Hand-over after the visit to an aerial camera hire company.

They fly cameras over stadium matches on four ropes. Winches, corner pulleys and ground station exist. They need the flying dolly: it hangs on the ropes, keeps itself level and points a stabilised broadcast camera. They want 10 a year and repair them between matches, so spares should be few.

**Given**
- Four 4 mm aramid ropes, three with a fibre core. Highest working pull is 1.2 kN each; they break at 12 kN.
- The winch controller can enforce any flying limits we set.
- Camera and lens up to 5 kg. The camera is 104 mm wide and 120 mm high, with two 3/8-16 screws 55 mm apart.
- Their own V-mount batteries: 14.4 V, 160 Wh, 1 kg.

**Needs**
- All-up mass at most 35 kg with camera and batteries.
- Within 0.9 m diameter and 1.9 m height in any camera pose, ropes apart, to pass stadium doors.
- Stay level while the ropes' pull leans up to 40 degrees either way, correcting at 150 deg/s.
- Endless pan, roll 50 degrees each way, tilt from 80 degrees up to straight down, all at 300 deg/s.
- Four hours at 120 W average on one set of batteries.
- Every piece that carries the dolly holds ten times its normal load, since it flies over people.
- With power off it must hang upright. A stop from the ground must take the drive off every axis.
- Work through a match in rain.
- No camera movement audible to pitch microphones.

**Cost**
Aim for 30,000 euros each in parts and labour, without camera, lens and batteries. No single tool may cost over 2,000 euros.

The designer's answer:

**What hangs where**

The levelling torque decides the layout. A head with camera will weigh about 15 kg, with its centre some 0.47 m below the point where the ropes meet. Hung there alone, it needs 15 × 9.81 × 0.47 × tan 40° = 58 N m to stay level when acceleration leans the ropes' pull by 40 degrees. That means large, heavy gear motors. If the batteries and electronics sit above the pivot as a counterweight, the mass centre can lie just under it. For about 28 kg with its centre 17 mm low, the torque is 28 × 9.81 × 0.017 × tan 40° = 4 N m, and its weight still pulls the dolly upright without power. Batteries beside the camera would shorten the dolly but lose this balance.

So I draw a tall open frame with the gimbal inside it, the batteries on top and the head below. The frame is 550 mm wide and 860 mm high, in 40 × 40 × 2 mm tube of 6063-T6. A welded frame would lose much of its temper at the corners and need a jig. I saw the tubes instead and join them with milled corners, whose 48 mm spigots take M5 screws. A bent upright can then be changed alone. Two clamps carry the frame on the gimbal. They slide along the uprights against an engraved scale, which sets the balance for each lens. The four battery posts are of zinc-plated steel. In aluminium they would be 0.46 kg lighter, 740 mm above the pivot, and the mass centre would lie 0.46 × 740 / 28 = 12 mm lower. The clamps would have to go down as far, and the cross would then meet the base cover at 45 degrees of lean.

**Holding a rope that has glass in it**

A knot or a tight thimble would crush the fibre. Each rope therefore makes 4.5 turns round a 68 mm drum. Even at a wet friction of 0.1, the pull falls by e^(0.1 × 28) = 17, so 1.2 kN leaves about 70 N for a small clamp on the tail. The drum sits between two 3 mm plates of 7075-T6, and the rope's line passes through the link's pin.

A knuckle with two crossed 8 mm shoulder screws lets each rope swivel and lift. The four knuckles sit on a 56 mm circle round one hub. The hub is held on an 18 mm stem of 316 stainless by a castle nut and split pin.

**Levelling**

A rigid cross carries both gimbal axes, which meet in one point. One large motor per axis would make the cross lopsided, and belts would run in the rain. I use two 22 mm gear motors per axis, facing each other. Each gives 3 N m at 30 rpm, so an axis has 6 N m and 180 deg/s against the 4 N m above. Slip couplings set to 3.5 N m protect the gears when a rope jerks. A magnetic encoder on each axis keeps the angle true after a slip.

The cross beam is 25 mm square in 7075-T6, pocketed from below. About 27 kg hangs from its two ends. At ten times that, each end carries 1.32 kN at 191 mm from the first pocket. That is 252 N m over 1,277 mm³, or about 200 MPa, against about 500 MPa at yield.

**A silent head that lets the lens pass**

Gears would be heard and would have play, so pan, roll and tilt are direct drives. One module serves all three: a 70 × 18 mm frameless motor with 1.25 N m continuous and 3.5 N m peak, a hollow shaft and a ring encoder. That makes thirty equal modules a year and one spare to stock. The camera needs little torque once balanced. With 5 kg over 0.4 m its inertia is 5 × 0.4² / 12 = 0.067 kg m², so the peak torque brings it to 360 deg/s in 0.12 s. Back-EMF at that speed is only 1.25 / 3.5 × 6.28 = 2.2 V.

A fork round the camera would need a second tilt bearing and more width. I hold the camera from one side, and the roll motor sits behind it. Roll's bearings then carry the worst overhang, about 18 N m, across a spacing of 50 mm. At ten times load that puts 3.6 kN on the rear bearing and 4.5 kN on the front one, against ratings of 5 and 6.1 kN.

The roll axis lies 570 mm below the gimbal so that the lens can point straight up under the head base, even with the camera slid its full 25 mm forward for balance. At 545 mm the lens would strike there once slid more than about 10 mm. Roll and tilt have a peg running in an arc slot with a polyurethane buffer at each end, because their leads only twist. Pan turns endlessly through a slip ring with a fibre channel.

**Power and leads**

Three batteries hold 480 Wh. After about 15% conversion loss they last 3.4 h at 120 W, which is too short. Four last 640 × 0.85 / 120 = 4.5 h. The converter gives 24 V and 10 A, or 240 W, but three head motors at their peak ask for 3 × 10 A × 19 V = 570 W. Two small packs on the roll arm supply the difference.

Two of the ropes' fibres hang in slack loops to the multiplexer under the hood, and the third takes the camera's picture from the head. The electric leads to gimbal and head run down one upright in open clips, so the harness goes on with its plugs fitted. The stop signal drops two relays in series. Either one cuts the gear motors and disables the head's bridges.

**Making ten a year**

Apart from the sawn tubes, load-bearing pieces are milled or turned from bar and plate, and the tray, lids, lugs and battery posts are laser-cut, and bent where they need it. Hood and bowl are vacuum-formed in ASA with 4 degrees of draft. An injection mould for a 350 mm hood would break the tooling limit, while a forming tool should stay inside it. The head wears sewn fabric covers, since hard shells round three moving axes would be bulky. The camera's cover leaves 29 mm behind it, because the camera can slide back 25 mm and would push out the cloth of a shorter one. It still swings past the yoke's cover by about 7 mm. Bearings are sealed, and the bowl, the bottom bar and the head's hollow arms have drains.

**Building and servicing**

I build the gimbal cross first, then the rope hub and links, then close the frame round them. The tray, batteries and harness follow. The three modules are built on the bench and the head is assembled from its base outward. The camera slides along, up and across for balance, and then the clamps are set. For a battery change the hood comes off with two screws.

**Check against the brief**

- Ropes and fibre: all three fibres are connected; their slack loops are to be tested at full swing.
- Payload 5 kg: met once balanced; 1.25 N m holds it up to 25 mm off an axis.
- Mass: met as drawn, 32 kg, or 32.4 kg with a full 5 kg of camera and lens, against 35 kg. The larger rope joints called for below must fit into the 2.6 kg left and are still to be weighed.
- Size: met. Even slid fully forward, the lens sweeps about 0.76 m diameter, and with the lens down the height is about 1.77 m, against 0.9 and 1.9 m.
- Levelling: range and rated speed met on paper, 45 degrees each way at 180 deg/s. At full lean only about 2 N m is left to turn the tall frame, so its recovery from a swing is to be tested. At 45 degrees the cross passes the base cover by only about 2 mm. The camera and lens drawn weigh 4.6 kg; a full 5 kg lowers the mass centre by 0.4 × 570 / 28 = 8 mm, and with the clamps as far down the cross would touch there. At 40 degrees about 5 mm would remain, so with such a camera the controller must hold the lean to 40, and that clearance is to be tested.
- Head: ranges met on paper over the camera's whole slide, with endless pan, roll 60 degrees each way and tilt from 90 up to 100 down, rated at 360 deg/s. With the camera slid and trimmed as far as it goes, the lens hood's front lies 254 mm from the tilt axis and its far corner 115 mm to the side, so it sweeps √(254² + 115²) = 279 mm from the roll axis. The base cover begins 286 mm above that axis. Only about 7 mm remains, so I will test that sweep. Pointing straight up, the lens also passes the arm's sleeve by only a few millimetres, and trimmed fully up it may brush the cloth, so the sleeve's end must be cut closer to the pan hub.
- Four hours: met on paper, 4.5 h.
- Ten times load: missed at the rope joints. In a straight 12 kN pull the swivel pin sees 6 kN × 7.35 mm = 44 N m, against a fully plastic moment of 51 N m, so it holds but stays bent. With the rope 45 degrees up, the 24 mm knuckle raises this to about 94 N m, so the factor there is about five. That is too little over people. Even in the straight pull the plastic bushes see 6,000 N / (8 × 6.5 mm) = 115 MPa and may crush. Before release, pins, bushes and knuckles must grow, and the hub and link plates with them, until they hold 12 kN at every rope angle. The model still lacks these larger parts. The rope also leaves the drum 9 mm off its middle, which bends the side plates. The whole rope end needs a proof load. Beyond the cross beam and roll bearings, ten times load isn't shown yet: stem, gimbal pivots, the clamps' grip, frame joints and the head's arms and screws each need their sum.
- Upright without power: to be tested. Even when balanced, a dolly 10 degrees off level is righted by only 28 × 9.81 × 0.017 × sin 10° = 0.8 N m, which must turn two gear motors backward; if it can't, the mass centre must sit lower, at the cost of levelling torque. A wrongly set clamp can spoil it too, so before each flight the crew must see the dolly swing upright with the drive off.
- Stop: to be tested. There are no brakes, so roll or tilt can coast into its buffer, by an estimated 14 degrees at full speed, and pan coasts until friction stops it.
- Rain and noise: to be tested. The head's axes have no gears, but the levelling motors do, and they are the likeliest to be heard. They also sit in the open with no seal specified, so they need a sealed type or a closed cover, which the model lacks.
- Cost: not costed. Parts, labour and both forming tools need quotes before release. The shared module, sawn frame and formed shells serve it.

One more weak spot is my own trade-off. The rope links have no stops, and a rope would touch an upright at 42 degrees of swivel, so the controller must hold it to 35.

design.py (build123d, millimetres) builds the pieces and their assembly, and ends with product, the parts list, where each made piece names the folder of its shop programs. Its other words: bodies: what moves as one, the first standing still; joins: how the copies of a body hold; joints: a tree, each at 0 in the pose drawn; cables: drawn only; order: each copy with the way it comes from, and how far; show: about six seconds of the product at work; stands: false if it is held, hung or bolted down; part_of: the larger machine; yearly: how many are made in a year; spec: the ratings, loads, sizes and flows of such a product; drives: what moves each axis; tools: tool points with their payload. Part 1 of 4:

FILE: design.py
"""Flying dolly of a four-rope stadium camera system: rope hub, levelling gimbal, frame, battery top and three-axis head."""

import math
from bisect import bisect
from contextlib import contextmanager
from functools import cache
from itertools import accumulate

from build123d import *


# ---------------------------------------------------------------- sizes
# Heights are counted from the gimbal's centre.
HANG = 709  # gimbal centre above the lowest point
X, Y, Z = Vector(1, 0, 0), Vector(0, 1, 0), Vector(0, 0, 1)
PITCH = {2.5: 0.45, 3: 0.5, 4: 0.7, 5: 0.8, 6: 1}
CLEAR = {2.5: 2.9, 3: 3.4, 4: 4.5, 5: 5.5, 6: 6.6}  # ISO 273
HEAD_BORE = {3: 6, 4: 8, 5: 9.5, 6: 11}
SINK = {3: 3.3, 4: 4.4, 5: 5.4, 6: 6.4}
DOWEL_FIT = 0.02  # tight on one side, free on the other
CLINCH_HOLE = 5.4  # for an M4 self-clinching nut
LEAD_IN = 0.5
SHEET, BEND_R, LID = 2, 2, 1.5

# frame
TUBE, TUBE_WALL = 40, 2
UPRIGHT_X, BOTTOM_Z, TOP_Z = 255, -180, 640
CORNER_LIP, CORNER_CUT = 1, 38
SPIGOT, SPIGOT_L = 35.7, 48
CORNER_SCREWS = (10, 38)  # from a tube's end
CORNER_BORE = 24
BAR_HALF = UPRIGHT_X - TUBE / 2 - CORNER_LIP
UPRIGHT_LOW, UPRIGHT_HIGH = BOTTOM_Z + TUBE / 2 + CORNER_LIP, TOP_Z - TUBE / 2 - CORNER_LIP
TICKS, TICK_FROM, TICK_STEP, TICK_L, TICK_W, TICK_DEEP = 25, -100, 10, 8, 1, 0.3  # balancing scale
GROMMET_D, GROMMET_X = 20, -108  # for the main switch's lead, under the hood
BAR_DRAIN_D, BAR_DRAIN_X = 5, -170
SLEEVE_D = {5: 8, 6: 10}  # spacers that keep through bolts from crushing a tube
SWITCH_X, SWITCH_UP, SWITCH_HOLE = 178, 6, 6.2  # in the top bar's far wall
CLIP_Z = 530  # each rope's fibre lead hangs slack from here to its link
HEAD_LEAD, CROSS_LEAD, HARNESS_OFF = 6.5, 6, 12  # the two leads that run down the frame's far side, and their distance from the tube's middle
HARNESS_CLIP_Z, HARNESS_CLIP_X, HARNESS_CLIP_LOW = (200, 380, 560), (-200, -135), -110

# clamps and trunnions
CLAMP_H, CLAMP_W, CLAMP_WAIST, CLAMP_BAND, CLAMP_WALL = 80, 60, 48, 15, 12
CLAMP_PLAY, CLAMP_GAP, CLAMP_PLATE = 0.2, 1, 8
CLAMP_SCREW_Y, CLAMP_SCREW_Z = 25, 32.5
CLAMP_X = UPRIGHT_X - TUBE / 2 - CLAMP_WALL
CLAMP_DEPTH = CLAMP_WALL + TUBE - CLAMP_GAP
JOURNAL, PIVOT_OD, PIVOT_B, PIVOT_FLANGE = 12, 28, 8, 1.5  # F6001 bearing
PIVOT_SEAT = PIVOT_OD - 0.02  # N7
TRUNNION_D, TRUNNION_T, TRUNNION_PCD, TRUNNION_COLLAR = 35, 4, 25, 16
TRUNNION_JOURNAL, TRUNNION_L = 22, 38
STUB, STUB_FLAT, FLAT_L = 8, 3.5, 14  # shaft ends in the couplings

# gimbal cross
BEAM, BEAM_TOP, BEAM_HALF, ARM_END = 25, -45, 220, 129
BEAM_SEAT = 25.1  # groove that straddles a beam
BEAM_POCKETS = ((26, 112), (156, 192))
HANGER_R, HANGER_T, HANGER_FOOT, HANGER_STEP, HANGER_SCREW_X = 20, 12, 24, -27, 204
SADDLE_W, SADDLE_HALF, SADDLE_T, CHEEK_IN, CHEEK_T, FOOT = 44, 45, 12, 22, 10, 2
SADDLE_SCREW_X, ARM_SCREWS = 13, (19, 39)
BRACKET_L, BRACKET_W, BRACKET_TOP, BRACKET_WALL, BRACKET_SCREWS = 24, 32, 18, 5, (6, 18)
BRACKET_X, BRACKET_Y = 146, 105  # faces toward the couplings
GEAR_D, GEAR_L, GEAR_BOSS, GEAR_PCD, GEAR_SHAFT, GEAR_SHAFT_L = 22, 77, 12, 17, 6, 20
GUARD_H, GUARD_FROM, GUARD_TO, GUARD_SCREW, GUARD_SCREW_Z = 24, 10, 92, 16, 6.5
COUPLING_D, COUPLING_L, COUPLING_HUB, COUPLING_HUB_L, COUPLING_GAP = 34, 48, 18, 7, 4
SPLICE_X, SPLICE = -72, (30, 20, 15)
ANGLE_W, ANGLE_LOW, ANGLE_T, ANGLE_SCREW, ANGLE_RING, ANGLE_GAP = 34, 18, 3, 13, 24, 0.5  # the absolute encoder of each gimbal axis

# rope hub
LEAN = 8
PIVOT_HALF, PIVOT_END = 43, 66
STEM_BASE_D, STEM_FLAT_X, STEM_FLAT_Y, STEM_LOW, STEM_D, STEM_TOP = 48, 15, 20, -14, 18, 92
STEM_THREAD, STEM_PITCH, STEM_NECK, STEM_RELIEF = 16, 1.5, 13.7, 3
CASTLE_AF, CASTLE_BODY, CASTLE_H, CROWN_D, CROWN_SLOT, SPLIT_PIN = 24, 7, 13, 22, 4.5, 4  # DIN 937 M16x1.5
COLLAR_D, COLLAR_LOW, HUB_LOW, HUB_H, HUB_FLANGE, HUB_CORE = 42, 17, 43, 30, 6, 27
HUB_DOWEL_R, HUB_DOWEL_LOW = 16.5, 12.5
SWIVEL_R, LOBE_R, PIN = 28, 11, 8
PIN_HOLE = 8.03
KNUCKLE_W, KNUCKLE_H, KNUCKLE_L = 21.8, 15.8, 24
BUSH_D, BUSH_L, BUSH_FLANGE, BUSH_T = 10, 7.5, 15, 1  # dry-running bushes in the knuckles
ROPE, ROPE_TURNS, ROPE_SHOWN = 4, 5, 640  # the ropes run on to the corner pulleys
GRIP_T, GRIP_GAP, GRIP_GROOVE, GRIP_POCKET, GRIP_POCKETS = 17, 0.8, 1.8, 5, (-7, 0, 7)  # the clamp's jaw, and the gap left to take up
ROPE_SQUEEZED = GRIP_GROOVE + GRIP_GAP
STOPPER_D, STOPPER_L = 7, 10  # swaged on the rope's tail
LINK_T, LINK_EYE, LINK_L, RING_R = 3, 10, 103, 40
DRUM_D, DRUM_BORE, DRUM_W, DRUM_SPIGOT, DRUM_SPIGOT_L, DRUM_PCD = 68, 50, 24, 54, 2.5, 61
RING_UP = (DRUM_D + ROPE) / 2  # the rope's line passes through the pin
LINK_HOLES = (22, 32, 42, 52, 62)
GRIP_X, GRIP_L, GRIP_H, GRIP_SCREW_X, GRIP_SCREW_Z = 143, 22, 22, 6, 6.5
ROPES = ((55, 45), (30, 36), (13, 15), (-15, 23))
LIFT_RANGE, GIMBAL_RANGE = (-5, 75), 45  # the outer gimbal swings so far
SWIVEL_AWAY, SWIVEL_TOWARD = 60, 35  # from and toward the nearer upright, which a rope would meet at 42

# top unit
TRAY_Z, TRAY_T, TRAY_R = TOP_Z + TUBE / 2, 3, 163
TRAY_TOP = TRAY_Z + TRAY_T
SHELL, DRAFT = 2, 4
HOOD_R, HOOD_TOP, HOOD_EDGE, HOOD_CROWN = 175, 916, 32, 6
HOOD_LOW = TRAY_Z + 0.2  # its rim seats on the top bar, so that it can't rock on its two screws
DRAIN_D = 6
WINDOW_D, WINDOW_X, WINDOW_Y, WINDOW_FAR = 34, 100, 34, 122  # in the tray; every plug passes them
BOWL_R, BOWL_RIM, BOWL_LOW, BOWL_EDGE, BOWL_CROWN, NOTCH_W = 169, 668, 558, 40, 24, 54
LUG_W, LUG_FOOT, LUG_LEG, LUG_HOLE, LUG_SCREWS = 20, 42, 34, 24, (17, 33)
HOOD_LUG_R = HOOD_R - SHELL - (TRAY_TOP - HOOD_LOW) * math.tan(math.radians(DRAFT)) - LUG_W**2 / 8 / HOOD_R
BOWL_LUG_R = BOWL_R - SHELL - (BOWL_RIM - TRAY_Z) * math.tan(math.radians(DRAFT)) - LUG_W**2 / 8 / BOWL_R
BOWL_LUGS = (20, 160, 200, 340)
RACK_R, RACK_W, RACK_H, RACK_FOOT, RACK_LIP, RACK_ANGLES = 84, 66, 154, 27, 24, (60, 120, 240, 300)
RACK_SCREW_Y, RACK_FOOT_SCREW, RACK_LIP_SCREW = 20, 18, 16
DOCK_W, DOCK_T, DOCK_LOW, DOCK_HIGH, DOCK_SCREW_Y, DOCK_SCREW_Z = 80, 12, 30, 172, 25, (50, 125)
BATTERY_W, BATTERY_T, BATTERY_H, BATTERY_LOW = 101, 53, 165, 12  # V-mount
CONTACT_D, CONTACT_Y, CONTACT_Z = 5, 24, 166
DECK_Z, DECK_HALF = TRAY_TOP + RACK_H, 78
UNIT_SCREW_X, UNIT_SCREW_Y, GYRO_SCREW_X = 56, 22, 30
BOARD_T = 1.6
GIMBAL_BOARD, GIMBAL_BOARD_HOLES, STANDOFF = (140, 84), (130, 74), 10
GIMBAL_PLUGS = {"supply": (1, -22, 2), "gyro": (1, -3, 3), "link": (1, 19, 4), "head": (-1, -20, 5), "motors": (-1, 12, 6)}  # end of the board, y and columns

# head base
PLATE_T, PLATE_FROM, PLATE_TO, PLATE_W, PLATE_R, PLATE_BOLTS = 6, -95, 155, 140, 55, (-75, 143)
PLATE_Z = BOTTOM_Z - TUBE / 2
BASE_TOP = PLATE_Z - PLATE_T
BASE_FROM, BASE_TO, BASE_W, BASE_H, BASE_WALL, BASE_END_WALL = -55, 133, 120, 68, 3, 5
BASE_PAD, BASE_PAD_TO, BASE_ROOF, BASE_CORNER = 12, 48, 5, 13
BASE_SCREW_X, BASE_SCREW_Y, BASE_BOARD_X, BOSS_D = 30, 42, 94, 8
SOCKET_Y, SOCKET_Z = 33, -242
SLIP_D, SLIP_L, SLIP_FLANGE, SLIP_PCD, SLIP_SLOT_TO, SLIP_POCKET = 22, 42, 44, 35, 62, 4.4

# motor module, the same for pan, roll and tilt; counted from its output face
MOTOR_D, MOTOR_FRONT, MOTOR_REAR, MOTOR_L, MOTOR_PCD, CAP_TURN = 86, 3.5, 54, 66, 78, 15
STATOR_D, STATOR_BORE, STATOR_AT, STATOR_L, WINDING, ROTOR_BORE = 70, 51, 22.5, 18, 5, 40
FRONT_D, FRONT_OD, FRONT_B, FRONT_AT, WAVE_H = 50, 65, 7, 6, 1.5
FRONT_JOURNAL, FRONT_SEAT = FRONT_D + 0.01, FRONT_OD + 0.02  # k5 and G7: the outer ring slides, and a wave spring preloads both bearings
REAR_D, REAR_OD, REAR_B, REAR_AT = 30, 47, 9, 55
REAR_JOURNAL, REAR_SEAT = REAR_D - 0.01, REAR_OD - 0.02  # g6 and N7: the nut clamps the inner ring to the shaft's shoulder
NUT_H, TAB_T, TAB_D, KEYWAY_W, KEYWAY_R = 7, 1.25, 49, 6, 12.4  # KM6 nut and MB6 tab washer
FLANGE_D, FLANGE_LIP, FLANGE_PCD, PILOT_D, PILOT_L, SHAFT_BORE, SHAFT_END = 52, 64, 40, 32, 2, 23, 73
CATCH_T, CATCH_PCD, CATCH_GAP = 3, 76, 0.5
PEG_D, PEG_R, PEG_L, PEG_TURN, OVERRUN = 5, 29.5, 3.5, 90, 2  # the end stop of roll and tilt
STOP_SLOT, STOP_RIM_D, BUFFER_T, BUFFER_ARC = 6, 70, 3, 45  # the peg's slot, the rim round it, and the buffer in each of its ends
ENCODER_BORE, ENCODER_AT, ENCODER_T, ENCODER_PCD = 34, 45, 3, 56
MOUNT_PILOT, MOUNT_PCD = 55, 66
LEAD_R, LEAD_SLOT, LEAD_WAY = 32, 7, 16  # the motor's leads pass with their plugs on
BOND, PILOT_PLAY = 0.04, 0.05
SERVO_BOARD, SERVO_HOLES, LEDGE, PIN_LANE, PLUG_UP = (110, 46), (66, 38), 3, 23, 4.5
SERVO_PLUGS = {"in": (1, 0, 2), "out": (-1, -15.5, 2), "motor": (-1, 0, 3)}  # end of the board, y and poles of each XT30 or MR30
PAN_PLUGS = {"in": (46, 5), "out": (46, -5), "motor": (-45.5, -SERVO_BOARD[1] / 2)}  # upright XT30s, and an MR30 that faces the motor
ENCODER_PLUG = (-47, 15.5)

# head: x along the lens, y to its left, from the pan axis at the height of the roll axis
HEAD_Z, PAN_ANGLE = -570, 116  # the lens hood passes under the head base at any roll and tilt, with the camera slid fully forward
PAN_FACE = BASE_TOP - BASE_PAD - MOTOR_L - HEAD_Z
ROLL_FACE, TILT_X, TILT_FACE = -135, 104, 42  # the head is balanced about each axis, and the lens rises past the pan hub
ROLL_RANGE, TILT_RANGE = (-60, 60), (-100, 90)
ARM_W, ARM_TOP, ARM_HUB_LOW, ARM_LOW, WAY_W, HUB_WAY = 64, 278, 252, 231, 9, 21  # inside the sleeves
HUB_BEVEL, HUB_BEVEL_FROM = 20, -12  # under the pan hub, where the lens hood passes while the tilt buffer gives
POST_X = ROLL_FACE - MOTOR_L
CASE_T, CASE_FLOOR, CASE_HUB, CASE_POCKET, CASE_POCKET_TO, CASE_BOARD = 26, 5, 39, 48, 186, 117  # post and side arm
PLUG_WAY, WEEP_D = 14, 3  # a hole that an XT30 plug passes, and the arms' drains
POST_SCREWS, JOINT_SCREW_Y, POST_WAY = (240, 268), 22, 265
YOKE_T, YOKE_RIGHT, YOKE_LEFT, YOKE_FLOOR, YOKE_DOWEL = 18, -100, TILT_FACE + MOTOR_L, 6, 12
SIDE_L = TILT_X - ROLL_FACE
YOKE_BOARD, YOKE_HOLES, YOKE_BOARD_Y, YOKE_POCKET, YOKE_LANE = (30, 46), (22, 38), 51, (34, 82), 29
PACK_T, PACK_W, PACK_H, PACK_Y, PACK_SCREW_Z = 38, 56, 122, 74, 13

# cradle and camera, from the tilt axis in the camera's middle plane
CAMERA_W, CAMERA_H, CAMERA_FROM, CAMERA_TO, CAMERA_UP, LENS_TO = 104, 120, -170, 0, 8, 229
CHEEK_Y, CHEEK_LEG, CHEEK_HUB, CHEEK_D = 54, 8, 18, STOP_RIM_D
TRIM_UP, TRIM_ACROSS = 8, (-10, 1)  # for balancing, the floor slides on the cheek and the camera across its slide
CAMERA_Y = TILT_FACE - CHEEK_Y - CHEEK_HUB
SLIDE_W, SLIDE_T, SLIDE_FROM, SLIDE_TO, DOVETAIL = 60, 10, -165, 67, 60
SLIDE_Z = CAMERA_UP - CAMERA_H / 2 - SLIDE_T
JAW_HEEL, JAW_PLAY = 2, 0.2
FLOOR_T, JAW_H, JAW_W, JAW_GAP, CRADLE_SCREW_X, CRADLE_DOWEL_X, JAW_DOWEL_X = 12, 7, 10, 0.8, 22, 7, 13
CAMERA_SCREWS, INCH_THREAD = (-135, -80), 9.525  # 3/8-16 UNC
CATCHES = (-61, 61)  # they let the slide travel 25 each way
SENSOR_SCREW_Y, PANEL_X = 12, -80

# rain covers: shells shaped over a last
# rows: place, across from and to, height from and to, fullness, seam
CLOTH, PAD, PAD_T = 1, 16, 2
BASE_SEAM = -203
FOLD_FROM, FOLD_TO, FOLD_H, FOLD_PITCH, FOLD_SWAY = -130, 90, 3.5, 21, 0.1  # the base cover hangs in level folds
ZIP, PIPING = 3, 2.5
BASE_COVER = [(x, -w, w, low, high, n, BASE_SEAM) for x, w, low, high, n in (
    (-198, 28, -211, -157, (7, 3)), (-178, 31, -213, -157, (6.5, 3)), (-150, 44, -221, -151, (3.8, 3)), (-126, 59, -238, -149, (2.6, 3)),
    (-102, 72, -262, -147, (2.1, 3.5)), (-74, 78, -279, -139, (1.9, 5)), (-30, 80, -282, -127, (1.8, 6)), (15, 80, -282, -137, (1.8, 6)),
    (60, 80, -282, -151, (2, 6)), (100, 80, -282, -154, (2.2, 6)), (134, 77, -280, -153, (2.4, 6)), (164, 58, -252, -154, (3, 4)),
    (194, 37, -223, -157, (5.5, 3)), (222, 29, -211, -157, (7, 3)))]
SLEEVE_X, SLEEVE_Z = POST_X + PAD_T, ARM_TOP + LID + PAD_T
BEAM_SLEEVE = [(x, -w, w, low, SLEEVE_Z + 10, 4.5, SLEEVE_Z) for x, w, low in (
    (SLEEVE_X + CLOTH, 40, 219), (-150, 41, 223), (-90, 42, 235), (-40, 45, 243), (38, 47, 245))]
POST_SLEEVE = [(z, right, left, -10, deep, n, 0) for z, right, left, deep, n in (
    (-139, 6, 66, 22, 2.5), (-102, 2, 67, 27, 2.5), (-65, -22, 58, 34, 3), (-25, -44, 49, 42, 4), (10, -48, 48, 43, 4),
    (70, -44, 44, 42, 4), (140, -41, 41, 42, 4), (245, -39, 39, 41, 4.5), (287, -39, 39, 41, 4.5))]
YOKE_PANEL_X = ROLL_FACE + YOKE_T + PAD_T
YOKE_COVER = [(-184, -116, 133, -70, 115, (5.5, 7)), (-150, -119, 141, -71, 121, (5.5, 7)), (YOKE_PANEL_X, -121, 145, -72, 124, (5.5, 7))]
MOTOR_PANEL_Y = TILT_FACE + 5
MOTOR_COVER = [(x, -top, -low, -10, out - MOTOR_PANEL_Y, n, 0) for x, low, top, out, n in (
    (YOKE_PANEL_X + CLOTH, -66, 90, 144, 3.2), (-50, -86, 117, 148, 2.3), (20, -100, 124, 158, 1.8), (85, -100, 116, 169, 1.6),
    (210, -92, 104, 163, 1.6))]
CAMERA_COVER = [(x, -top, -low, -w, w, n, 0) for x, low, top, w, n in (
    (-200, -76, 80, 63, 6), (-130, -90, 108, 64, 5), (-50, -114, 126, 65, 7), (35, -123, 129, 65, 6), (125, -106, 110, 65, 4),
    (185, -68, 76, 66, 4.5), (LENS_TO + 2, -50, 64, 69, 6))]
COLLAR_OUT, TOGGLE_X, SLIT = 4, -176, 0.5
LENS_HOOD = (128, 104)


# ---------------------------------------------------------------- lofted bodies
def folded(p, half):
    """A point of the base cover, moved out by the folds in its sides."""
    along = min(max((p.X - FOLD_FROM) / (FOLD_TO - FOLD_FROM), 0), 1)
    pitch = FOLD_PITCH * (1 + FOLD_SWAY * math.sin(2 * math.pi * along))
    return p + Y * FOLD_H * (math.sin(math.pi * along) * math.sin(math.pi * (p.Z - BASE_SEAM) / pitch)) ** 2 * (p.Y / half) ** 3


def section(x, y0, y1, z0, z1, n, mid, slope, side, folds=False):
    """The outline across X at x: y0 to y1 wide at height mid, z0 to z1 high. n: 2 an ellipse, 3 full, 6 nearly square; (above, below) if they differ. Both halves lean in from mid by slope, the draft."""
    y, half, edges, count = (y0 + y1) / 2, (y1 - y0) / 2, [], 48 if folds else 12
    for high, power in zip((z1 - mid, z0 - mid), n if isinstance(n, tuple) else (n, n)):
        if abs(high) < 1e-6:
            edges.append(Edge.make_line((x, y1, mid), (x, y0, mid)))
            continue
        lean = min(slope * abs(high), 0.6 * half)
        turns = [k * math.pi / 400 for k in range(401)]
        rise = [abs(math.sin(t)) ** (2 / power) if 0 < k < 400 else 0 for k, t in enumerate(turns)]
        fine = [Vector(x, y + (half - lean * r) * math.copysign(abs(math.cos(t)) ** (2 / power), math.cos(t)), mid + high * r) for t, r in zip(turns, rise)]
        run = [0, *accumulate((b - a).length for a, b in zip(fine, fine[1:]))]
        spots = [(bisect(run, s := run[-1] * k / count) - 1, s) for k in range(1, count)]
        points = [fine[0], *(fine[i] + (fine[i + 1] - fine[i]) * ((s - run[i]) / (run[i + 1] - run[i])) for i, s in spots), fine[-1]]
        ways = [Vector(0, -lean, way * high).normalized() * (run[-1] / count) for way in (1, -1)]
        if folds:
            points[1:-1] = [folded(p, half) for p in points[1:-1]]
        edges.append(Edge.make_spline(points, ways, parameters=list(range(count + 1)), scale=False))
    return Wire([edges[side < 0], Edge.make_line((x, y0, mid), (x, y1, mid))] if side else edges)


def rounded(s, depth, how):
    """Rows that close the end s over depth: a "dome", a barrel about "y" or "z" (which narrows at its tip, for draft), or "flat" with an edge of that radius."""
    x, y0, y1, z0, z1, n, mid = s
    y, out = (y0 + y1) / 2, []
    for f in (0.12, 0.2, 0.3, 0.4, 0.5, 0.6, 0.7, 0.8, 0.87, 0.93, 0.97, 0.99, 1):
        fy, fz = {"dome": (f, f), "y": (1, f), "z": (f, 1 - (1 - f) ** 4 * 1.3), "flat": (1, 1)}[how]
        edge = abs(depth) * (1 - f) * (how == "flat")
        out.append((x + depth * (1 - math.sqrt(1 - f * f)), y + (y0 - y) * fy + edge, y + (y1 - y) * fy - edge, mid + (z0 - mid) * fz + edge, mid + (z1 - mid) * fz - edge, n, mid))
    return out


def even(rows):
    """Rows at even steps, on curves that pass through the given ones and never overshoot them: a loft through uneven sections bulges."""
    flat = [(*r[:5], *(r[5] if isinstance(r[5], tuple) else (r[5], r[5])), r[6]) for r in rows]
    steps = [math.hypot(b[0] - a[0], max(abs(v - u) for u, v in zip(a[1:5], b[1:5]))) for a, b in zip(flat, flat[1:])]
    rates = [[(v - u) / h for u, v in zip(a, b)] for a, b, h in zip(flat, flat[1:], steps)]
    slopes = [rates[0], *([2 * p * q / (p + q) if p * q > 0 else 0 for p, q in zip(a, b)] for a, b in zip(rates, rates[1:])), rates[-1]]
    out, count = [], 6 * min(max(round(sum(steps) / 66), 4), 8)
    for i in range(count):
        s, k = i * sum(steps) / (count - 1), 0
        while k < len(steps) - 1 and s > steps[k]:
            s, k = s - steps[k], k + 1
        t, h = s / steps[k], steps[k]
        r = [(1 + 2 * t) * (1 - t) ** 2 * a + t * (1 - t) ** 2 * h * p + t * t * (3 - 2 * t) * b + t * t * (t - 1) * h * q for a, b, p, q in zip(flat[k], flat[k + 1], slopes[k], slopes[k + 1])]
        out.append((*r[:5], (r[5], r[6]), r[7]))
    return out


def laid(rows, start, end):
    rows = [(*r[:5], r[5] if len(r) > 5 else 2.5, r[6] if len(r) > 6 else (r[3] + r[4]) / 2) for r in rows]
    for way, how in ((1, start), (-1, end)):
        if how:
            first, *rest = rows[::way]
            rows = (rounded(first, way * how[0], how[1]) + rest)[::way]
    return even(rows)


def inside(rows, wall, start, end):
    """The same rows a wall further in, square to the surface, and one more beyond each open end."""
    out = []
    for k, r in enumerate(rows):
        a, b = rows[max(k - 1, 0)], rows[min(k + 1, len(rows) - 1)]
        leans = [math.atan2((b[i] - a[i]) * (-1) ** i, b[0] - a[0]) for i in range(1, 5)]
        steepest, tip = math.sin(max(leans, key=abs)), bool(start) * (k == 0) - bool(end) * (k == len(rows) - 1)
        shift = wall * (tip or steepest * abs(steepest))
        out.append((r[0] + shift, *(r[i] - (-1) ** i * (wall - shift * math.sin(lean)) / math.cos(lean) for i, lean in enumerate(leans, 1)), *r[5:]))
    beyond = lambda a, b: [(*(2 * u - v for u, v in zip(a[:5], b[:5])), *a[5:])]
    return beyond(out[0], out[1]) * (not start) + out + beyond(out[-1], out[-2]) * (not end)


def body(rows, wall=0, start=None, end=None, side=0, draft=0, at=Plane.XY, folds=False):
    """A smooth solid along X through rows (x, y0, y1, z0, z1, n, mid); n and mid may be left off.
    start, end: (depth, "dome", "y", "z" or "flat") closes that end, round or with an edge radius; None leaves it open.
    With wall: the room inside. side: 1 or -1 gives only what lies above or below mid; a room then reaches a little past it. at: where X, Y and Z lie."""
    rows = laid(rows, start, end)
    if wall:
        rows = [(*r[:6], r[6] - side * wall / 4) for r in inside(rows, wall, start, end)]
    return Solid.make_loft([at * section(*r, math.tan(math.radians(draft)), side, folds) for r in rows])


# ---------------------------------------------------------------- features
LOW, HIGH, MID = Align.MIN, Align.MAX, Align.CENTER
UP, DOWN = (MID, MID, LOW), (MID, MID, HIGH)


def spots(way, *points):
    """Places on a face that looks along way."""
    return [Location(Plane(point, z_dir=way)) for point in points]


def circle_of(pcd, count, first, z, way=Z):
    angles = [math.radians(first + 360 * k / count) for k in range(count)]
    return spots(way, *[(pcd / 2 * math.cos(a), pcd / 2 * math.sin(a), z) for a in angles])


def corners(size, x, y, z, way=Z):
    return spots(way, *[(x + a * size[0] / 2, y + b * size[1] / 2, z) for a in (-1, 1) for b in (-1, 1)])


def drill(at, d, depth):
    with Locations(*at):
        Cylinder(d / 2, depth, align=DOWN, mode=Mode.SUBTRACT)


def tap(at, m, depth):
    """A blind thread, drilled three pitches deeper."""
    drill(at, m, depth)
    drill(at, m - PITCH[m], depth + 3 * PITCH[m])


def counterbore(at, m, depth, sink=None):
    drill(at, CLEAR[m], depth)
    drill(at, HEAD_BORE[m], sink or SINK[m])


def countersink(at, depth):
    """For an ISO 10642 M3."""
    drill(at, CLEAR[3], depth)
    with Locations(*at):
        Cone(1.5, 3.36, 1.86, align=DOWN, mode=Mode.SUBTRACT)


def seat(at, d, depth):
    """A fitted hole with its lead-in."""
    drill(at, d, depth)
    with Locations(*at):
        Cone(d / 2, d / 2 + LEAD_IN, LEAD_IN, align=DOWN, mode=Mode.SUBTRACT)


def block(x, y, z, mode=Mode.ADD):
    with Locations((min(x), min(y), min(z))):
        Box(abs(x[1] - x[0]), abs(y[1] - y[0]), abs(z[1] - z[0]), align=LOW, mode=mode)


def rod(d, low, high, mode=Mode.ADD):
    with Locations((0, 0, low)):
        Cylinder(d / 2, high - low, align=UP, mode=mode)


def pocket(plane, x, y, r, depth):
    with BuildSketch(plane) as outline:
        with Locations((sum(x) / 2, sum(y) / 2)):
            RectangleRounded(abs(x[1] - x[0]), abs(y[1] - y[0]), r)
    extrude(outline.sketch, -depth, mode=Mode.SUBTRACT)


def slot(plane, a, b, width, depth):
    with BuildSketch(plane) as outline:
        SlotCenterPoint(((a[0] + b[0]) / 2, (a[1] + b[1]) / 2), b, width)
    extrude(outline.sketch, -depth, mode=Mode.SUBTRACT)


def turned(profile):
    """Revolves a list of (diameter, z) about z; a third number chamfers that corner."""
    with BuildSketch(Plane.XZ) as half:
        Polygon(*[(p[0] / 2, p[1]) for p in profile], align=None)
        for p in profile:
            if len(p) > 2:
                chamfer(half.vertices().sort_by_distance((p[0] / 2, p[1], 0))[0], p[2])
    revolve(half.sketch, Axis.Z)


def bent(line, thick, width):
    """A strip of sheet, centred on y, along a middle line of (x, z) with rounded bends."""
    with BuildLine(Plane.XZ) as middle:
        FilletPolyline(*line, radius=BEND_R + thick / 2)
    path = middle.wire()
    with BuildSketch(Plane(path @ 0, x_dir=Y, z_dir=path % 0)) as cut:
        Rectangle(width, thick)
    sweep(cut.sketch, path)


def nearest(items, *points):
    return [items.sort_by_distance(point)[0] for point in points]


FRONT, SIDE = Plane.XZ, Plane.YZ  # FRONT looks along -y, SIDE along +x


# ---------------------------------------------------------------- frame
def tube(plane, length):
    with BuildSketch(plane) as wall:
        Rectangle(TUBE, TUBE)
        Rectangle(TUBE - 2 * TUBE_WALL, TUBE - 2 * TUBE_WALL, mode=Mode.SUBTRACT)
    extrude(wall.sketch, length)


TICK_LINES = [((0, TICK_FROM + k * TICK_STEP), (TICK_L * (1 if k % 5 else 1.5), TICK_FROM + k * TICK_STEP)) for k in range(TICKS)]


@cache
def make_upright():
    with BuildPart() as upright:
        tube(Plane.XY.offset(UPRIGHT_LOW), UPRIGHT_HIGH - UPRIGHT_LOW)
        drill(spots(Y, *[(0, TUBE / 2, z) for s in CORNER_SCREWS for z in (UPRIGHT_LOW + s, UPRIGHT_HIGH - s)]), CLEAR[5], TUBE)
        for a, b in TICK_LINES:
            slot(SIDE.offset(TUBE / 2), a, b, TICK_W, TICK_DEEP)
    return upright.part


def sleeves(bolts, way):
    return spots(way, *[X * x + way * TUBE / 2 for x in bolts])


def bar(bolts, m, outside, holes):
    """holes: place and diameter of those that go through one wall."""
    with BuildPart() as part:
        tube(SIDE.offset(-BAR_HALF), 2 * BAR_HALF)
        drill(spots(Y, *[(side * (BAR_HALF - s), TUBE / 2, 0) for s in CORNER_SCREWS for side in (-1, 1)]), CLEAR[5], TUBE)
        drill(spots(Z, *[(x, 0, TUBE / 2) for x in bolts]), CLEAR[m], TUBE)
        drill(sleeves(bolts, outside), SLEEVE_D[m] + 0.1, TUBE_WALL)
        for at, d in holes:
            drill([at], d, TUBE_WALL)
    return part.part


TRAY_BOLTS = [side * (HOOD_LUG_R - s) for side in (-1, 1) for s in LUG_SCREWS]
GYRO_BOLTS = [-GYRO_SCREW_X, GYRO_SCREW_X]
SWITCH_AT = Location(Plane((SWITCH_X, TUBE / 2, SWITCH_UP), x_dir=Z, z_dir=Y))


@cache
def make_top_bar():
    return bar(TRAY_BOLTS + GYRO_BOLTS, 5, Z, [(SWITCH_AT, SWITCH_HOLE), (Pos(GROMMET_X, 0, TUBE / 2), GROMMET_D)])


@cache
def make_bottom_bar():
    return bar(PLATE_BOLTS, 6, -Z, [(spots(-Z, (BAR_DRAIN_X, 0, -TUBE / 2))[0], BAR_DRAIN_D)])


def corner_screws(side, half):
    return spots(Y * side, *[p for s in CORNER_SCREWS for p in ((-CORNER_LIP - s, side * half, TUBE / 2), (TUBE / 2, side * half, -CORNER_LIP - s))])


@cache
def make_corner():
    """From the frame's inner corner; one spigot runs along -x, the other along -z."""
    end, across = -CORNER_LIP - SPIGOT_L, ((TUBE - SPIGOT) / 2, (TUBE + SPIGOT) / 2)
    with BuildPart() as corner:
        with BuildSketch(FRONT):
            Polygon((-CORNER_LIP, -CORNER_LIP), (TUBE, -CORNER_LIP), (TUBE, TUBE - CORNER_CUT), (TUBE - CORNER_CUT, TUBE), (-CORNER_LIP, TUBE), align=None)
        extrude(amount=TUBE / 2, both=True)
        block((end, 0), (-SPIGOT / 2, SPIGOT / 2), across)
        block(across, (-SPIGOT / 2, SPIGOT / 2), (end, 0))
        chamfer(corner.edges().group_by(Axis.X)[0] + corner.edges().group_by(Axis.Z)[0], LEAD_IN)
        drill(spots(-X, (end, 0, TUBE / 2)) + spots(-Z, (TUBE / 2, 0, end)), CORNER_BORE, SPIGOT_L - 2)
        drill(corner_screws(1, SPIGOT / 2), 5, SPIGOT)
    return corner.part


def clamp_outline(plane):
    with BuildSketch(plane) as outline:
        Rectangle(CLAMP_W, CLAMP_H)
        for side in (-1, 1):
            with Locations((side * (CLAMP_WAIST / 2 + 10), 0)):
                RectangleRounded(20, CLAMP_H - 2 * CLAMP_BAND, 6.5, mode=Mode.SUBTRACT)
    return outline.sketch


def clamp_screws(x):
    return spots(X, *[(x, a * CLAMP_SCREW_Y, b * CLAMP_SCREW_Z) for a in (-1, 1) for b in (-1, 1)])


ALONG_X = Location(Plane((0, 0, 0), x_dir=Z, z_dir=-X))  # a round piece's z points inward, its x up
TRUNNION_SCREWS = circle_of(TRUNNION_PCD, 4, 45, 0)


@cache
def make_clamp():
    with BuildPart() as clamp:
        extrude(clamp_outline(SIDE), CLAMP_DEPTH)
        block((CLAMP_WALL, CLAMP_DEPTH), (-(TUBE + CLAMP_PLAY) / 2, (TUBE + CLAMP_PLAY) / 2), (-CLAMP_H / 2, CLAMP_H / 2), Mode.SUBTRACT)
        tap(clamp_screws(CLAMP_DEPTH), 5, 13)
        seat([ALONG_X], TRUNNION_D, TRUNNION_T)
        drill([ALONG_X * at for at in TRUNNION_SCREWS], 3, CLAMP_WALL)
    return clamp.part


@cache
def make_clamp_plate():
    with BuildPart() as plate:
        extrude(clamp_outline(SIDE), CLAMP_PLATE)
        drill(clamp_screws(CLAMP_PLATE), CLEAR[5], CLAMP_PLATE)
    return plate.part


# ---------------------------------------------------------------- gimbal
COLLAR_L = CLAMP_X - BEAM_HALF - PIVOT_FLANGE
TRUNNION = [(0, -TRUNNION_T), (TRUNNION_D - PILOT_PLAY, -TRUNNION_T, LEAD_IN), (TRUNNION_D - PILOT_PLAY, 0), (TRUNNION_COLLAR, 0), (TRUNNION_COLLAR, COLLAR_L),
            (JOURNAL, COLLAR_L), (JOURNAL, TRUNNION_JOURNAL, LEAD_IN), (STUB, TRUNNION_JOURNAL), (STUB, TRUNNION_L, LEAD_IN), (0, TRUNNION_L)]


@cache
def make_trunnion():
    with BuildPart() as trunnion:
        turned(TRUNNION)
        block((STUB_FLAT, STUB), (-STUB, STUB), (TRUNNION_L - FLAT_L, TRUNNION_L), Mode.SUBTRACT)
        countersink(TRUNNION_SCREWS, TRUNNION_T)
    return trunnion.part


BEAM_LOW = BEAM_TOP - BEAM
SADDLE_SCREWS = spots(-Z, (-SADDLE_SCREW_X, 0, BEAM_LOW), (SADDLE_SCREW_X, 0, BEAM_LOW))
ARM_SADDLE_SCREWS = spots(-Z, *[(0, y, BEAM_LOW) for y in ARM_SCREWS])


@cache
def make_cross_beam():
    with BuildPart() as beam:
        block((-BEAM_HALF, BEAM_HALF), (-BEAM / 2, BEAM / 2), (BEAM_LOW, BEAM_TOP))
        counterbore(SADDLE_SCREWS, 6, BEAM)
        for side in (-1, 1):
            counterbore(spots(-Z, *[(side * (BRACKET_X - s), 0, BEAM_LOW) for s in BRACKET_SCREWS]), 4, BEAM)
            drill(spots(Y, (side * HANGER_SCREW_X, BEAM / 2, BEAM_TOP - BEAM / 2)), 5, BEAM)
            for a, b in BEAM_POCKETS:
                pocket(Plane.XY.offset(BEAM_LOW), (side * a, side * b), (-7.5, 7.5), 5.5, -15)
    return beam.part


@cache
def make_cross_arm():
    with BuildPart() as arm:
        block((-BEAM / 2, BEAM / 2), (BEAM_SEAT / 2, ARM_END), (BEAM_LOW, BEAM_TOP))
        counterbore(ARM_SADDLE_SCREWS, 5, BEAM)
        counterbore(spots(-Z, *[(0, BRACKET_Y + s, BEAM_LOW) for s in BRACKET_SCREWS]), 4, BEAM)
        pocket(Plane.XY.offset(BEAM_LOW), (-8.5, 8.5), (ARM_SCREWS[1] + 10, BRACKET_Y - 4), 5.5, -20)
    return arm.part


# An angle reader lies on its own xy plane, with y up.
ANGLE_SCREWS = spots(Z, *[(side * ANGLE_SCREW, -ANGLE_SCREW, 0) for side in (-1, 1)])
OUTER_READER = Location(Plane((BEAM_HALF - HANGER_T, 0, 0), x_dir=-Y, z_dir=-X))
INNER_READER = FRONT.offset(CHEEK_IN + CHEEK_T).location


def hanger_screws(side):
    return spots(Y * side, (HANGER_SCREW_X, side * HANGER_R, BEAM_TOP - BEAM / 2))


@cache
def make_hanger():
    with BuildPart() as hanger:
        with BuildSketch(SIDE.offset(BEAM_HALF)):
            Circle(HANGER_R)
            Rectangle(2 * HANGER_R, -BEAM_LOW, align=(MID, HIGH))
        extrude(amount=-HANGER_FOOT)
        block((BEAM_HALF - HANGER_FOOT, BEAM_HALF - HANGER_T), (-HANGER_R, HANGER_R), (HANGER_STEP, HANGER_R), Mode.SUBTRACT)
        block((BEAM_HALF - HANGER_FOOT, BEAM_HALF), (-BEAM_SEAT / 2, BEAM_SEAT / 2), (BEAM_LOW, BEAM_TOP), Mode.SUBTRACT)
        seat(spots(X, (BEAM_HALF, 0, 0)), PIVOT_SEAT, HANGER_T)
        drill(hanger_screws(1), CLEAR[5], 2 * HANGER_R)
        tap([OUTER_READER * at for at in ANGLE_SCREWS], 2.5, 6)
    return hanger.part


@cache
def make_saddle():
    low, half = BEAM_TOP - FOOT, SADDLE_W / 2
    with BuildPart() as saddle:
        block((-half, half), (-SADDLE_HALF, SADDLE_HALF), (low, BEAM_TOP + SADDLE_T))
        with BuildSketch(FRONT.offset(CHEEK_IN), FRONT.offset(-CHEEK_IN - CHEEK_T)):
            Circle(half)
            Rectangle(SADDLE_W, -BEAM_TOP, align=(MID, HIGH))
        extrude(amount=CHEEK_T)
        block((-half, half), (-BEAM_SEAT / 2, BEAM_SEAT / 2), (low, BEAM_TOP), Mode.SUBTRACT)
        block((-BEAM_SEAT / 2, BEAM_SEAT / 2), (-SADDLE_HALF, SADDLE_HALF), (low, BEAM_TOP), Mode.SUBTRACT)
        drill(spots(Y, (0, SADDLE_HALF, 0)), PIVOT_SEAT, 2 * SADDLE_HALF)
        drill(SADDLE_SCREWS, CLEAR[6], BEAM + SADDLE_T)
        tap([INNER_READER * at for at in ANGLE_SCREWS], 2.5, 6)
        drill([Rot(0, 0, turn) * at for at in ARM_SADDLE_SCREWS for turn in (0, 180)], 5, BEAM + SADDLE_T)
    return saddle.part


GEAR_SCREWS = circle_of(GEAR_PCD, 4, 45, 0)


def guard_screws(side, half):
    return spots(Y * side, *[(GUARD_SCREW, side * half, z) for z in (-GUARD_SCREW_Z, GUARD_SCREW_Z)])


@cache
def make_motor_bracket():
    """From the middle of its face toward the coupling; the motor lies along +x."""
    with BuildPart() as bracket:
        block((0, BRACKET_L), (-BRACKET_W / 2, BRACKET_W / 2), (BEAM_TOP - FOOT, BRACKET_TOP))
        chamfer(bracket.edges().filter_by(Axis.X).group_by(Axis.Z)[-1], 3)
        block((0, BRACKET_L), (-BEAM_SEAT / 2, BEAM_SEAT / 2), (BEAM_TOP - FOOT, BEAM_TOP), Mode.SUBTRACT)
        seat(spots(X, (BRACKET_L, 0, 0)), GEAR_D + 0.5, BRACKET_L - BRACKET_WALL)
        drill([ALONG_X], GEAR_BOSS + 0.1, BRACKET_WALL)
        drill([ALONG_X * at for at in GEAR_SCREWS], CLEAR[2.5], BRACKET_WALL)
        tap(spots(-Z, *[(s, 0, BEAM_TOP) for s in BRACKET_SCREWS]), 4, 12)
        drill(guard_screws(1, BRACKET_W / 2), 3, BRACKET_W)
    return bracket.part


GUARD_END, GUARD_HALF = GUARD_TO - SHEET / 2, (BRACKET_W + SHEET) / 2
GUARD_LINE = [(GUARD_FROM, -GUARD_HALF), (GUARD_END, -GUARD_HALF), (GUARD_END, GUARD_HALF), (GUARD_FROM, GUARD_HALF)]


@cache
def make_motor_guard():
    with BuildPart() as guard:
        bent(GUARD_LINE, SHEET, GUARD_H)
        drill(spots(Z, *[(GUARD_SCREW, y, BRACKET_W) for y in (-GUARD_SCREW_Z, GUARD_SCREW_Z)]), CLEAR[3], 2 * BRACKET_W)
    return guard.part


PIVOT_D = JOURNAL - 0.025  # it slides through bearings and stem, and retaining compound holds the inner rings
PIVOT_SHAFT = [(0, -PIVOT_END), (STUB, -PIVOT_END, LEAD_IN), (STUB, -PIVOT_HALF), (PIVOT_D, -PIVOT_HALF, LEAD_IN),
               (PIVOT_D, PIVOT_HALF, LEAD_IN), (STUB, PIVOT_HALF), (STUB, PIVOT_END, LEAD_IN), (0, PIVOT_END)]


@cache
def make_pivot_shaft():
    with BuildPart() as shaft:
        turned(PIVOT_SHAFT)
        for side in (-1, 1):
            block((STUB_FLAT, STUB), (-STUB, STUB), (side * (PIVOT_END - FLAT_L), side * PIVOT_END), Mode.SUBTRACT)
        drill(spots(Y, (0, JOURNAL, 0)), 4 + DOWEL_FIT, 2 * JOURNAL)
    return shaft.part


HUB_TOP = HUB_LOW + HUB_H
STEM_END, STEM_WASHER = HUB_TOP - 1, (17, 30, 3)
CASTLE_Z = HUB_TOP + STEM_WASHER[2]
SPLIT_PIN_AT = Location(Plane((CROWN_D / 2, 0, CASTLE_Z + CASTLE_BODY + 2.5), x_dir=Y, z_dir=X))
STEM = [(0, STEM_LOW), (STEM_BASE_D, STEM_LOW), (STEM_BASE_D, COLLAR_LOW), (STEM_D - PILOT_PLAY, COLLAR_LOW), (STEM_D - PILOT_PLAY, STEM_END, LEAD_IN),
        (STEM_THREAD, STEM_END), (STEM_THREAD, STEM_TOP, 1), (0, STEM_TOP)]


@cache
def make_stem():
    with BuildPart() as stem:
        turned(STEM)
        with BuildSketch(FRONT):  # the thread's relief has a full radius
            with Locations((STEM_NECK / 2 + STEM_RELIEF, STEM_END + STEM_RELIEF / 2)):
                SlotOverall(2 * STEM_RELIEF, STEM_RELIEF)
        revolve(axis=Axis.Z, mode=Mode.SUBTRACT)
        drill([SPLIT_PIN_AT], SPLIT_PIN, CROWN_D)
        block((-STEM_FLAT_X, STEM_FLAT_X), (-STEM_FLAT_Y, STEM_FLAT_Y), (STEM_LOW, STEM_TOP), Mode.INTERSECT)
        seat(spots(-Y, (0, -STEM_FLAT_Y, 0)), JOURNAL, 2 * STEM_FLAT_Y)
        drill(spots(X, (STEM_FLAT_X, 0, 0)), 4 - DOWEL_FIT, 2 * STEM_FLAT_X)
        drill(spots(Z, (0, HUB_DOWEL_R, COLLAR_LOW)), 4 - DOWEL_FIT, COLLAR_LOW - STEM_LOW)
    return stem.part


COLLAR = [(STEM_D, COLLAR_LOW, LEAD_IN), (COLLAR_D, COLLAR_LOW, 1), (COLLAR_D, HUB_LOW, 1), (STEM_D, HUB_LOW, LEAD_IN)]


@cache
def make_collar():
    with BuildPart() as collar:
        turned(COLLAR)
        drill(spots(Z, (0, HUB_DOWEL_R, HUB_LOW)), 4 + DOWEL_FIT, HUB_LOW - COLLAR_LOW)
    return collar.part


SWIVELS = [Rot(0, 0, 45 + 90 * k) * Pos(SWIVEL_R, 0, HUB_LOW + HUB_H / 2) for k in range(4)]


@cache
def make_rope_hub():
    with BuildPart() as hub:
        with BuildSketch(Plane.XY.offset(HUB_LOW)) as lobes:
            for turn in (45, 135):
                SlotCenterToCenter(2 * SWIVEL_R, 2 * LOBE_R, rotation=turn)
            fillet(lobes.vertices().sort_by_distance((0, 0, 0))[:4], 11)
        extrude(amount=HUB_H)
        turned_away = Cylinder(2 * SWIVEL_R, HUB_H - 2 * HUB_FLANGE, mode=Mode.PRIVATE) - Cylinder(HUB_CORE / 2, HUB_H, mode=Mode.PRIVATE)
        add(Pos(0, 0, HUB_LOW + HUB_H / 2) * turned_away, mode=Mode.SUBTRACT)
        seat(spots(-Z, (0, 0, HUB_LOW)), STEM_D, HUB_H)
        seat([at * Pos(0, 0, HUB_H / 2) for at in SWIVELS], PIN_HOLE, HUB_H)
        drill(spots(-Z, (0, HUB_DOWEL_R, HUB_LOW)), 4 + DOWEL_FIT, HUB_FLANGE)
    return hub.part


BUSH_SEATS = [spots(way * side, centre + way * side * width / 2)[0] for centre, way, width in ((Vector(), Z, KNUCKLE_H), (X * KNUCKLE_L, Y, KNUCKLE_W)) for side in (-1, 1)]


@cache
def make_knuckle():
    with BuildPart() as knuckle:
        with BuildSketch():
            Circle(KNUCKLE_W / 2)
            Rectangle(2 * KNUCKLE_L, KNUCKLE_W, align=(LOW, MID))
        extrude(amount=KNUCKLE_H / 2, both=True)
        with BuildSketch(FRONT):
            with Locations((KNUCKLE_L, 0)):
                Circle(KNUCKLE_H / 2)
                Rectangle(2 * KNUCKLE_L, KNUCKLE_H, align=(HIGH, MID))
        extrude(amount=KNUCKLE_W, both=True, mode=Mode.INTERSECT)
        seat(BUSH_SEATS, BUSH_D, KNUCKLE_W / 2)
    return knuckle.part


# A link lies in its own xy plane: x along the rope from the pin, y toward the ring.
RING_AT, GRIP_AT = Pos(LINK_L, RING_UP), Pos(GRIP_X, 2 * RING_UP)


def drum_screws(z, way):
    return [RING_AT * at for at in circle_of(DRUM_PCD, 6, 0, z, way)]


def grip_screws(z):
    return corners((2 * GRIP_SCREW_X, 2 * GRIP_SCREW_Z), 0, 0, z)


@cache
def make_link_plate():
    with BuildPart() as plate:
        with BuildSketch() as outline:
            Circle(LINK_EYE)
            Polygon((0, -LINK_EYE), (LINK_L, RING_UP - RING_R), (LINK_L, RING_UP - 12), (0, LINK_EYE), align=None)
            with Locations(RING_AT):
                Circle(RING_R)
            with Locations(GRIP_AT):
                RectangleRounded(GRIP_L, GRIP_H, 3)
            low, high, shoulder = 2 * RING_UP - GRIP_H / 2, 2 * RING_UP + GRIP_H / 2, math.radians(100)
            Polygon((LINK_L, low), (GRIP_X, low), (GRIP_X, high), (GRIP_X - GRIP_L / 2 + 3, high), (LINK_L + RING_R * math.cos(shoulder), RING_UP + RING_R * math.sin(shoulder)), align=None)
            fillet(nearest(outline.vertices(), (67, 19, 0), (134, 61, 0)), 4.5)
        extrude(amount=LINK_T / 2, both=True)
        top = Pos(0, 0, LINK_T / 2)
        drill([top], PIN_HOLE, LINK_T)
        drill([RING_AT * top], DRUM_SPIGOT, LINK_T)
        drill(drum_screws(LINK_T / 2, Z), CLEAR[3], LINK_T)
        drill([GRIP_AT * at for at in grip_screws(LINK_T / 2)], CLEAR[4], LINK_T)
        drill(spots(Z, *[(x, x * 0.1, LINK_T / 2) for x in LINK_HOLES]), 5, LINK_T)
    return plate.part


DRUM_END, DRUM_PILOT = DRUM_W / 2 + DRUM_SPIGOT_L, DRUM_SPIGOT - PILOT_PLAY
DRUM = [(DRUM_BORE, -DRUM_END), (DRUM_PILOT, -DRUM_END, LEAD_IN), (DRUM_PILOT, -DRUM_W / 2), (DRUM_D, -DRUM_W / 2), (DRUM_D, DRUM_W / 2), (DRUM_PILOT, DRUM_W / 2), (DRUM_PILOT, DRUM_END, LEAD_IN), (DRUM_BORE, DRUM_END)]


@cache
def make_rope_drum():
    with BuildPart() as drum:
        turned(DRUM)
        for side in (-1, 1):
            tap(circle_of(DRUM_PCD, 6, 0, side * DRUM_W / 2, Z * side), 3, 8.5)
    return drum.part


@cache
def make_rope_clamp():
    """A loose jaw, which four screws at 0.6 N m draw toward one link plate; the rope's tail swells into the pockets of its groove.
    With two screws out and two slack, the rope is laid in from the side."""
    with BuildPart() as clamp:
        with BuildSketch():
            RectangleRounded(GRIP_L, GRIP_H, 3)
        extrude(amount=-GRIP_T)
        block((-GRIP_L, GRIP_L), (-ROPE / 2, ROPE / 2), (-GRIP_GROOVE, 0), Mode.SUBTRACT)
        drill(spots(Z, *[(x, 0, 0) for x in GRIP_POCKETS]), GRIP_POCKET, GRIP_GROOVE + 0.6)
        drill(grip_screws(0), 4, GRIP_T)
    return clamp.part


# ---------------------------------------------------------------- top unit
SLOPE = math.radians(DRAFT)
LUG_LINE = [(-LUG_FOOT, SHEET / 2), (-SHEET / 2 * (1 / math.cos(SLOPE) + math.tan(SLOPE)), SHEET / 2),
            (-LUG_LEG * math.sin(SLOPE) - SHEET / 2 * math.cos(SLOPE), LUG_LEG * math.cos(SLOPE) - SHEET / 2 * math.sin(SLOPE))]
LUG_FACE = Rot(0, 90 - DRAFT, 0) * Pos(-LUG_HOLE, 0, 0)  # the screw's place on the leg
LUG_FEET = spots(Z, *[(-s, 0, SHEET) for s in LUG_SCREWS])
HOOD_LUG_AT = [Rot(0, 0, a) * Pos(HOOD_LUG_R, 0, TRAY_TOP) for a in (0, 180)]
BOWL_LUG_AT = [Rot(0, 0, a) * Pos(BOWL_LUG_R, 0, TRAY_Z) * Rot(180, 0, 0) for a in BOWL_LUGS]
RACK_AT = [Rot(0, 0, a) * Pos(RACK_R, 0, TRAY_TOP) for a in RACK_ANGLES]
RACK_LINE = [(RACK_FOOT, SHEET / 2), (-SHEET / 2, SHEET / 2), (-SHEET / 2, RACK_H - SHEET / 2), (-RACK_LIP, RACK_H - SHEET / 2)]
RACK_FEET = spots(Z, *[(RACK_FOOT_SCREW, side * RACK_SCREW_Y, SHEET) for side in (-1, 1)])
RACK_LIPS = spots(Z, *[(-RACK_LIP_SCREW, side * RACK_SCREW_Y, RACK_H) for side in (-1, 1)])
DOCK_SCREWS = spots(-X, *[(-SHEET, side * DOCK_SCREW_Y, z) for side in (-1, 1) for z in DOCK_SCREW_Z])
UNIT_SCREWS = corners((2 * UNIT_SCREW_X, 2 * UNIT_SCREW_Y), 0, 0, 0)
TRAY_WINDOWS = corners((2 * WINDOW_X, 2 * WINDOW_Y), 0, 0, TRAY_T) + spots(Z, (0, -WINDOW_FAR, TRAY_T), (0, WINDOW_FAR, TRAY_T))


def on_top(places, z):
    """The same places on a level face at z."""
    return spots(Z, *[(at.position.X, at.position.Y, z) for at in places])


@cache
def make_lug():
    with BuildPart() as lug:
        bent(LUG_LINE, SHEET, LUG_W)
        drill(LUG_FEET, CLEAR[5], SHEET)
        drill([LUG_FACE], CLINCH_HOLE, SHEET)
    return lug.part

@cache
def make_battery_post():
    with BuildPart() as post:
        bent(RACK_LINE, SHEET, RACK_W)
        drill(RACK_FEET, CLEAR[4], SHEET)
        drill(RACK_LIPS, CLINCH_HOLE, SHEET)
        drill(DOCK_SCREWS, CLEAR[3], SHEET)
        drill(spots(X, (0, 0, 36), (0, 0, 88)), 36, SHEET)
    return post.part


@cache
def make_tray():
    with BuildPart() as tray:
        rod(2 * TRAY_R, 0, TRAY_T)
        drill(spots(Z, *[(x, 0, TRAY_T) for x in TRAY_BOLTS + GYRO_BOLTS]), CLEAR[5], TRAY_T)
        drill(on_top([lug * at for lug in BOWL_LUG_AT for at in LUG_FEET], TRAY_T), CLEAR[5], TRAY_T)
        drill(on_top([post * at for post in RACK_AT for at in RACK_FEET], TRAY_T), CLINCH_HOLE, TRAY_T)
        drill(corners(GIMBAL_BOARD_HOLES, 0, 0, TRAY_T), CLEAR[3], TRAY_T)
        drill(spots(Z, (GROMMET_X, 0, TRAY_T)), GROMMET_D + 6, TRAY_T)
        drill(TRAY_WINDOWS, WINDOW_D, TRAY_T)
    return tray.part


@cache
def make_deck():
    rise, tip = math.tan(math.radians(30)), (RACK_R - SHEET) / math.cos(math.radians(30))
    with BuildPart() as deck:
        with BuildSketch() as outline:
            Polygon((0, -tip), (DECK_HALF, DECK_HALF * rise - tip), (DECK_HALF, tip - DECK_HALF * rise), (0, tip),
                    (-DECK_HALF, tip - DECK_HALF * rise), (-DECK_HALF, DECK_HALF * rise - tip), align=None)
            fillet(outline.vertices(), 5)
        extrude(amount=SHEET)
        drill(on_top([post * at for post in RACK_AT for at in RACK_LIPS] + UNIT_SCREWS, SHEET), CLEAR[4], SHEET)
    return deck.part


def dome(radius, rim, tip, edge, crown, wall=0, beyond=0):
    """A tapered shell's solid body from its rim to its crowned end, less wall all round."""
    way = math.copysign(1, tip - rim)
    end = radius - (abs(tip - rim) - crown) * math.tan(SLOPE)
    sphere = (end**2 + crown**2) / (2 * crown)
    with BuildPart() as solid:
        with BuildSketch(FRONT) as half:
            with Locations((0, tip - way * sphere)):
                Circle(sphere - wall)
            cone = lambda z: (radius - wall / math.cos(SLOPE) - way * (z - rim) * math.tan(SLOPE), z)
            corners_ = [(0, rim - way * beyond), cone(rim - way * beyond), cone(tip + way), (0, tip + way)]
            Polygon(*corners_[::int(way)], align=None, mode=Mode.INTERSECT)
            fillet(nearest(half.vertices(), (end, tip - way * crown, 0)), edge - wall)
        revolve(axis=Axis.Z)
    return solid.part


HOOD = (HOOD_R, HOOD_LOW, HOOD_TOP, HOOD_EDGE, HOOD_CROWN)
BOWL = (BOWL_R, BOWL_RIM, BOWL_LOW, BOWL_EDGE, BOWL_CROWN)
NOTCH_LOW = TOP_Z - TUBE / 2 - 1
DRAIN = spots(-Z, (0, 0, BOWL_LOW - 1))[0]
SHELL_SCREW = LUG_FACE * Pos(0, 0, SHELL + 0.3)


@cache
def make_hood():
    with BuildPart() as hood:
        add(dome(*HOOD))
        add(dome(*HOOD, SHELL, 1), mode=Mode.SUBTRACT)
        drill([lug * SHELL_SCREW * Pos(0, 0, 1) for lug in HOOD_LUG_AT], CLEAR[4], 6)
    return hood.part


@cache
def make_bowl():
    with BuildPart() as bowl:
        add(dome(*BOWL))
        add(dome(*BOWL, SHELL, 1), mode=Mode.SUBTRACT)
        block((-2 * BOWL_R, 2 * BOWL_R), (-NOTCH_W / 2, NOTCH_W / 2), (NOTCH_LOW, BOWL_RIM), Mode.SUBTRACT)
        drill([lug * SHELL_SCREW * Pos(0, 0, 1) for lug in BOWL_LUG_AT], CLEAR[4], 6)
        drill([DRAIN], DRAIN_D, 6)
    return bowl.part


def board(size, holes, pegs=(), peg_d=1):
    """pegs: where sockets' pegs or thick leads go through."""
    with BuildPart() as bare:
        with BuildSketch():
            RectangleRounded(*size, 2)
        extrude(amount=BOARD_T)
        drill(corners(holes, 0, 0, BOARD_T), 3.2, BOARD_T)
        for x, y in pegs:
            drill([Pos(x, y, BOARD_T)], peg_d, BOARD_T)
    return bare.part


@cache
def make_gimbal_board():
    pegs = {(end * (GIMBAL_BOARD[0] / 2 - 4.6), y + side * (1.5 * columns - 3.64) * (columns > 3)) for end, y, columns in GIMBAL_PLUGS.values() for side in (-1, 1)}
    return board(GIMBAL_BOARD, GIMBAL_BOARD_HOLES, sorted(pegs), 3)  # Micro-Fit 3.0


@cache
def make_servo_board():
    return board(SERVO_BOARD, SERVO_HOLES)


@cache
def make_pan_board():
    return board(SERVO_BOARD, SERVO_HOLES)


@cache
def make_yoke_board():
    return board(YOKE_BOARD, YOKE_HOLES, [(side * YOKE_HOLES[0] / 2, y) for side in (-1, 1) for y in (-9, -3, 3, 9)], 2.15)  # for the soldered tails of 1.5 mm2


# ---------------------------------------------------------------- motor module
CAP_FRONT = MOTOR_REAR - 2
CAP_SCREWS = circle_of(MOTOR_PCD, 6, CAP_TURN, MOTOR_L)
CATCH_SCREWS = circle_of(CATCH_PCD, 4, 45, MOTOR_FRONT - CATCH_T, -Z)
READER_SCREWS = circle_of(ENCODER_PCD, 3, 60, CAP_FRONT, -Z)
TAB_AT = REAR_AT + REAR_B
NUT_AT, SHAFT_NECK, RELIEF_AT, THREAD_AT = TAB_AT + TAB_T, 27.6, TAB_AT - 0.5, TAB_AT + 2


def mount_screws(z):
    return circle_of(MOUNT_PCD, 6, 30, z)


def flange_screws(z):
    return circle_of(FLANGE_PCD, 6, 30, z, -Z)


WAVE_AT = FRONT_AT + FRONT_B
FRONT_STOP = WAVE_AT + WAVE_H
MOTOR_HOUSING = [(FRONT_SEAT, MOTOR_FRONT, LEAD_IN), (MOTOR_D, MOTOR_FRONT, 1), (MOTOR_D, MOTOR_REAR, LEAD_IN), (STATOR_D + BOND, MOTOR_REAR, LEAD_IN), (STATOR_D + BOND, STATOR_AT),
                 (STATOR_D - 2.5, STATOR_AT), (STATOR_D - 2.5, FRONT_STOP + 2), (FRONT_OD - 4, FRONT_STOP + 2), (FRONT_OD - 4, FRONT_STOP), (FRONT_SEAT, FRONT_STOP)]
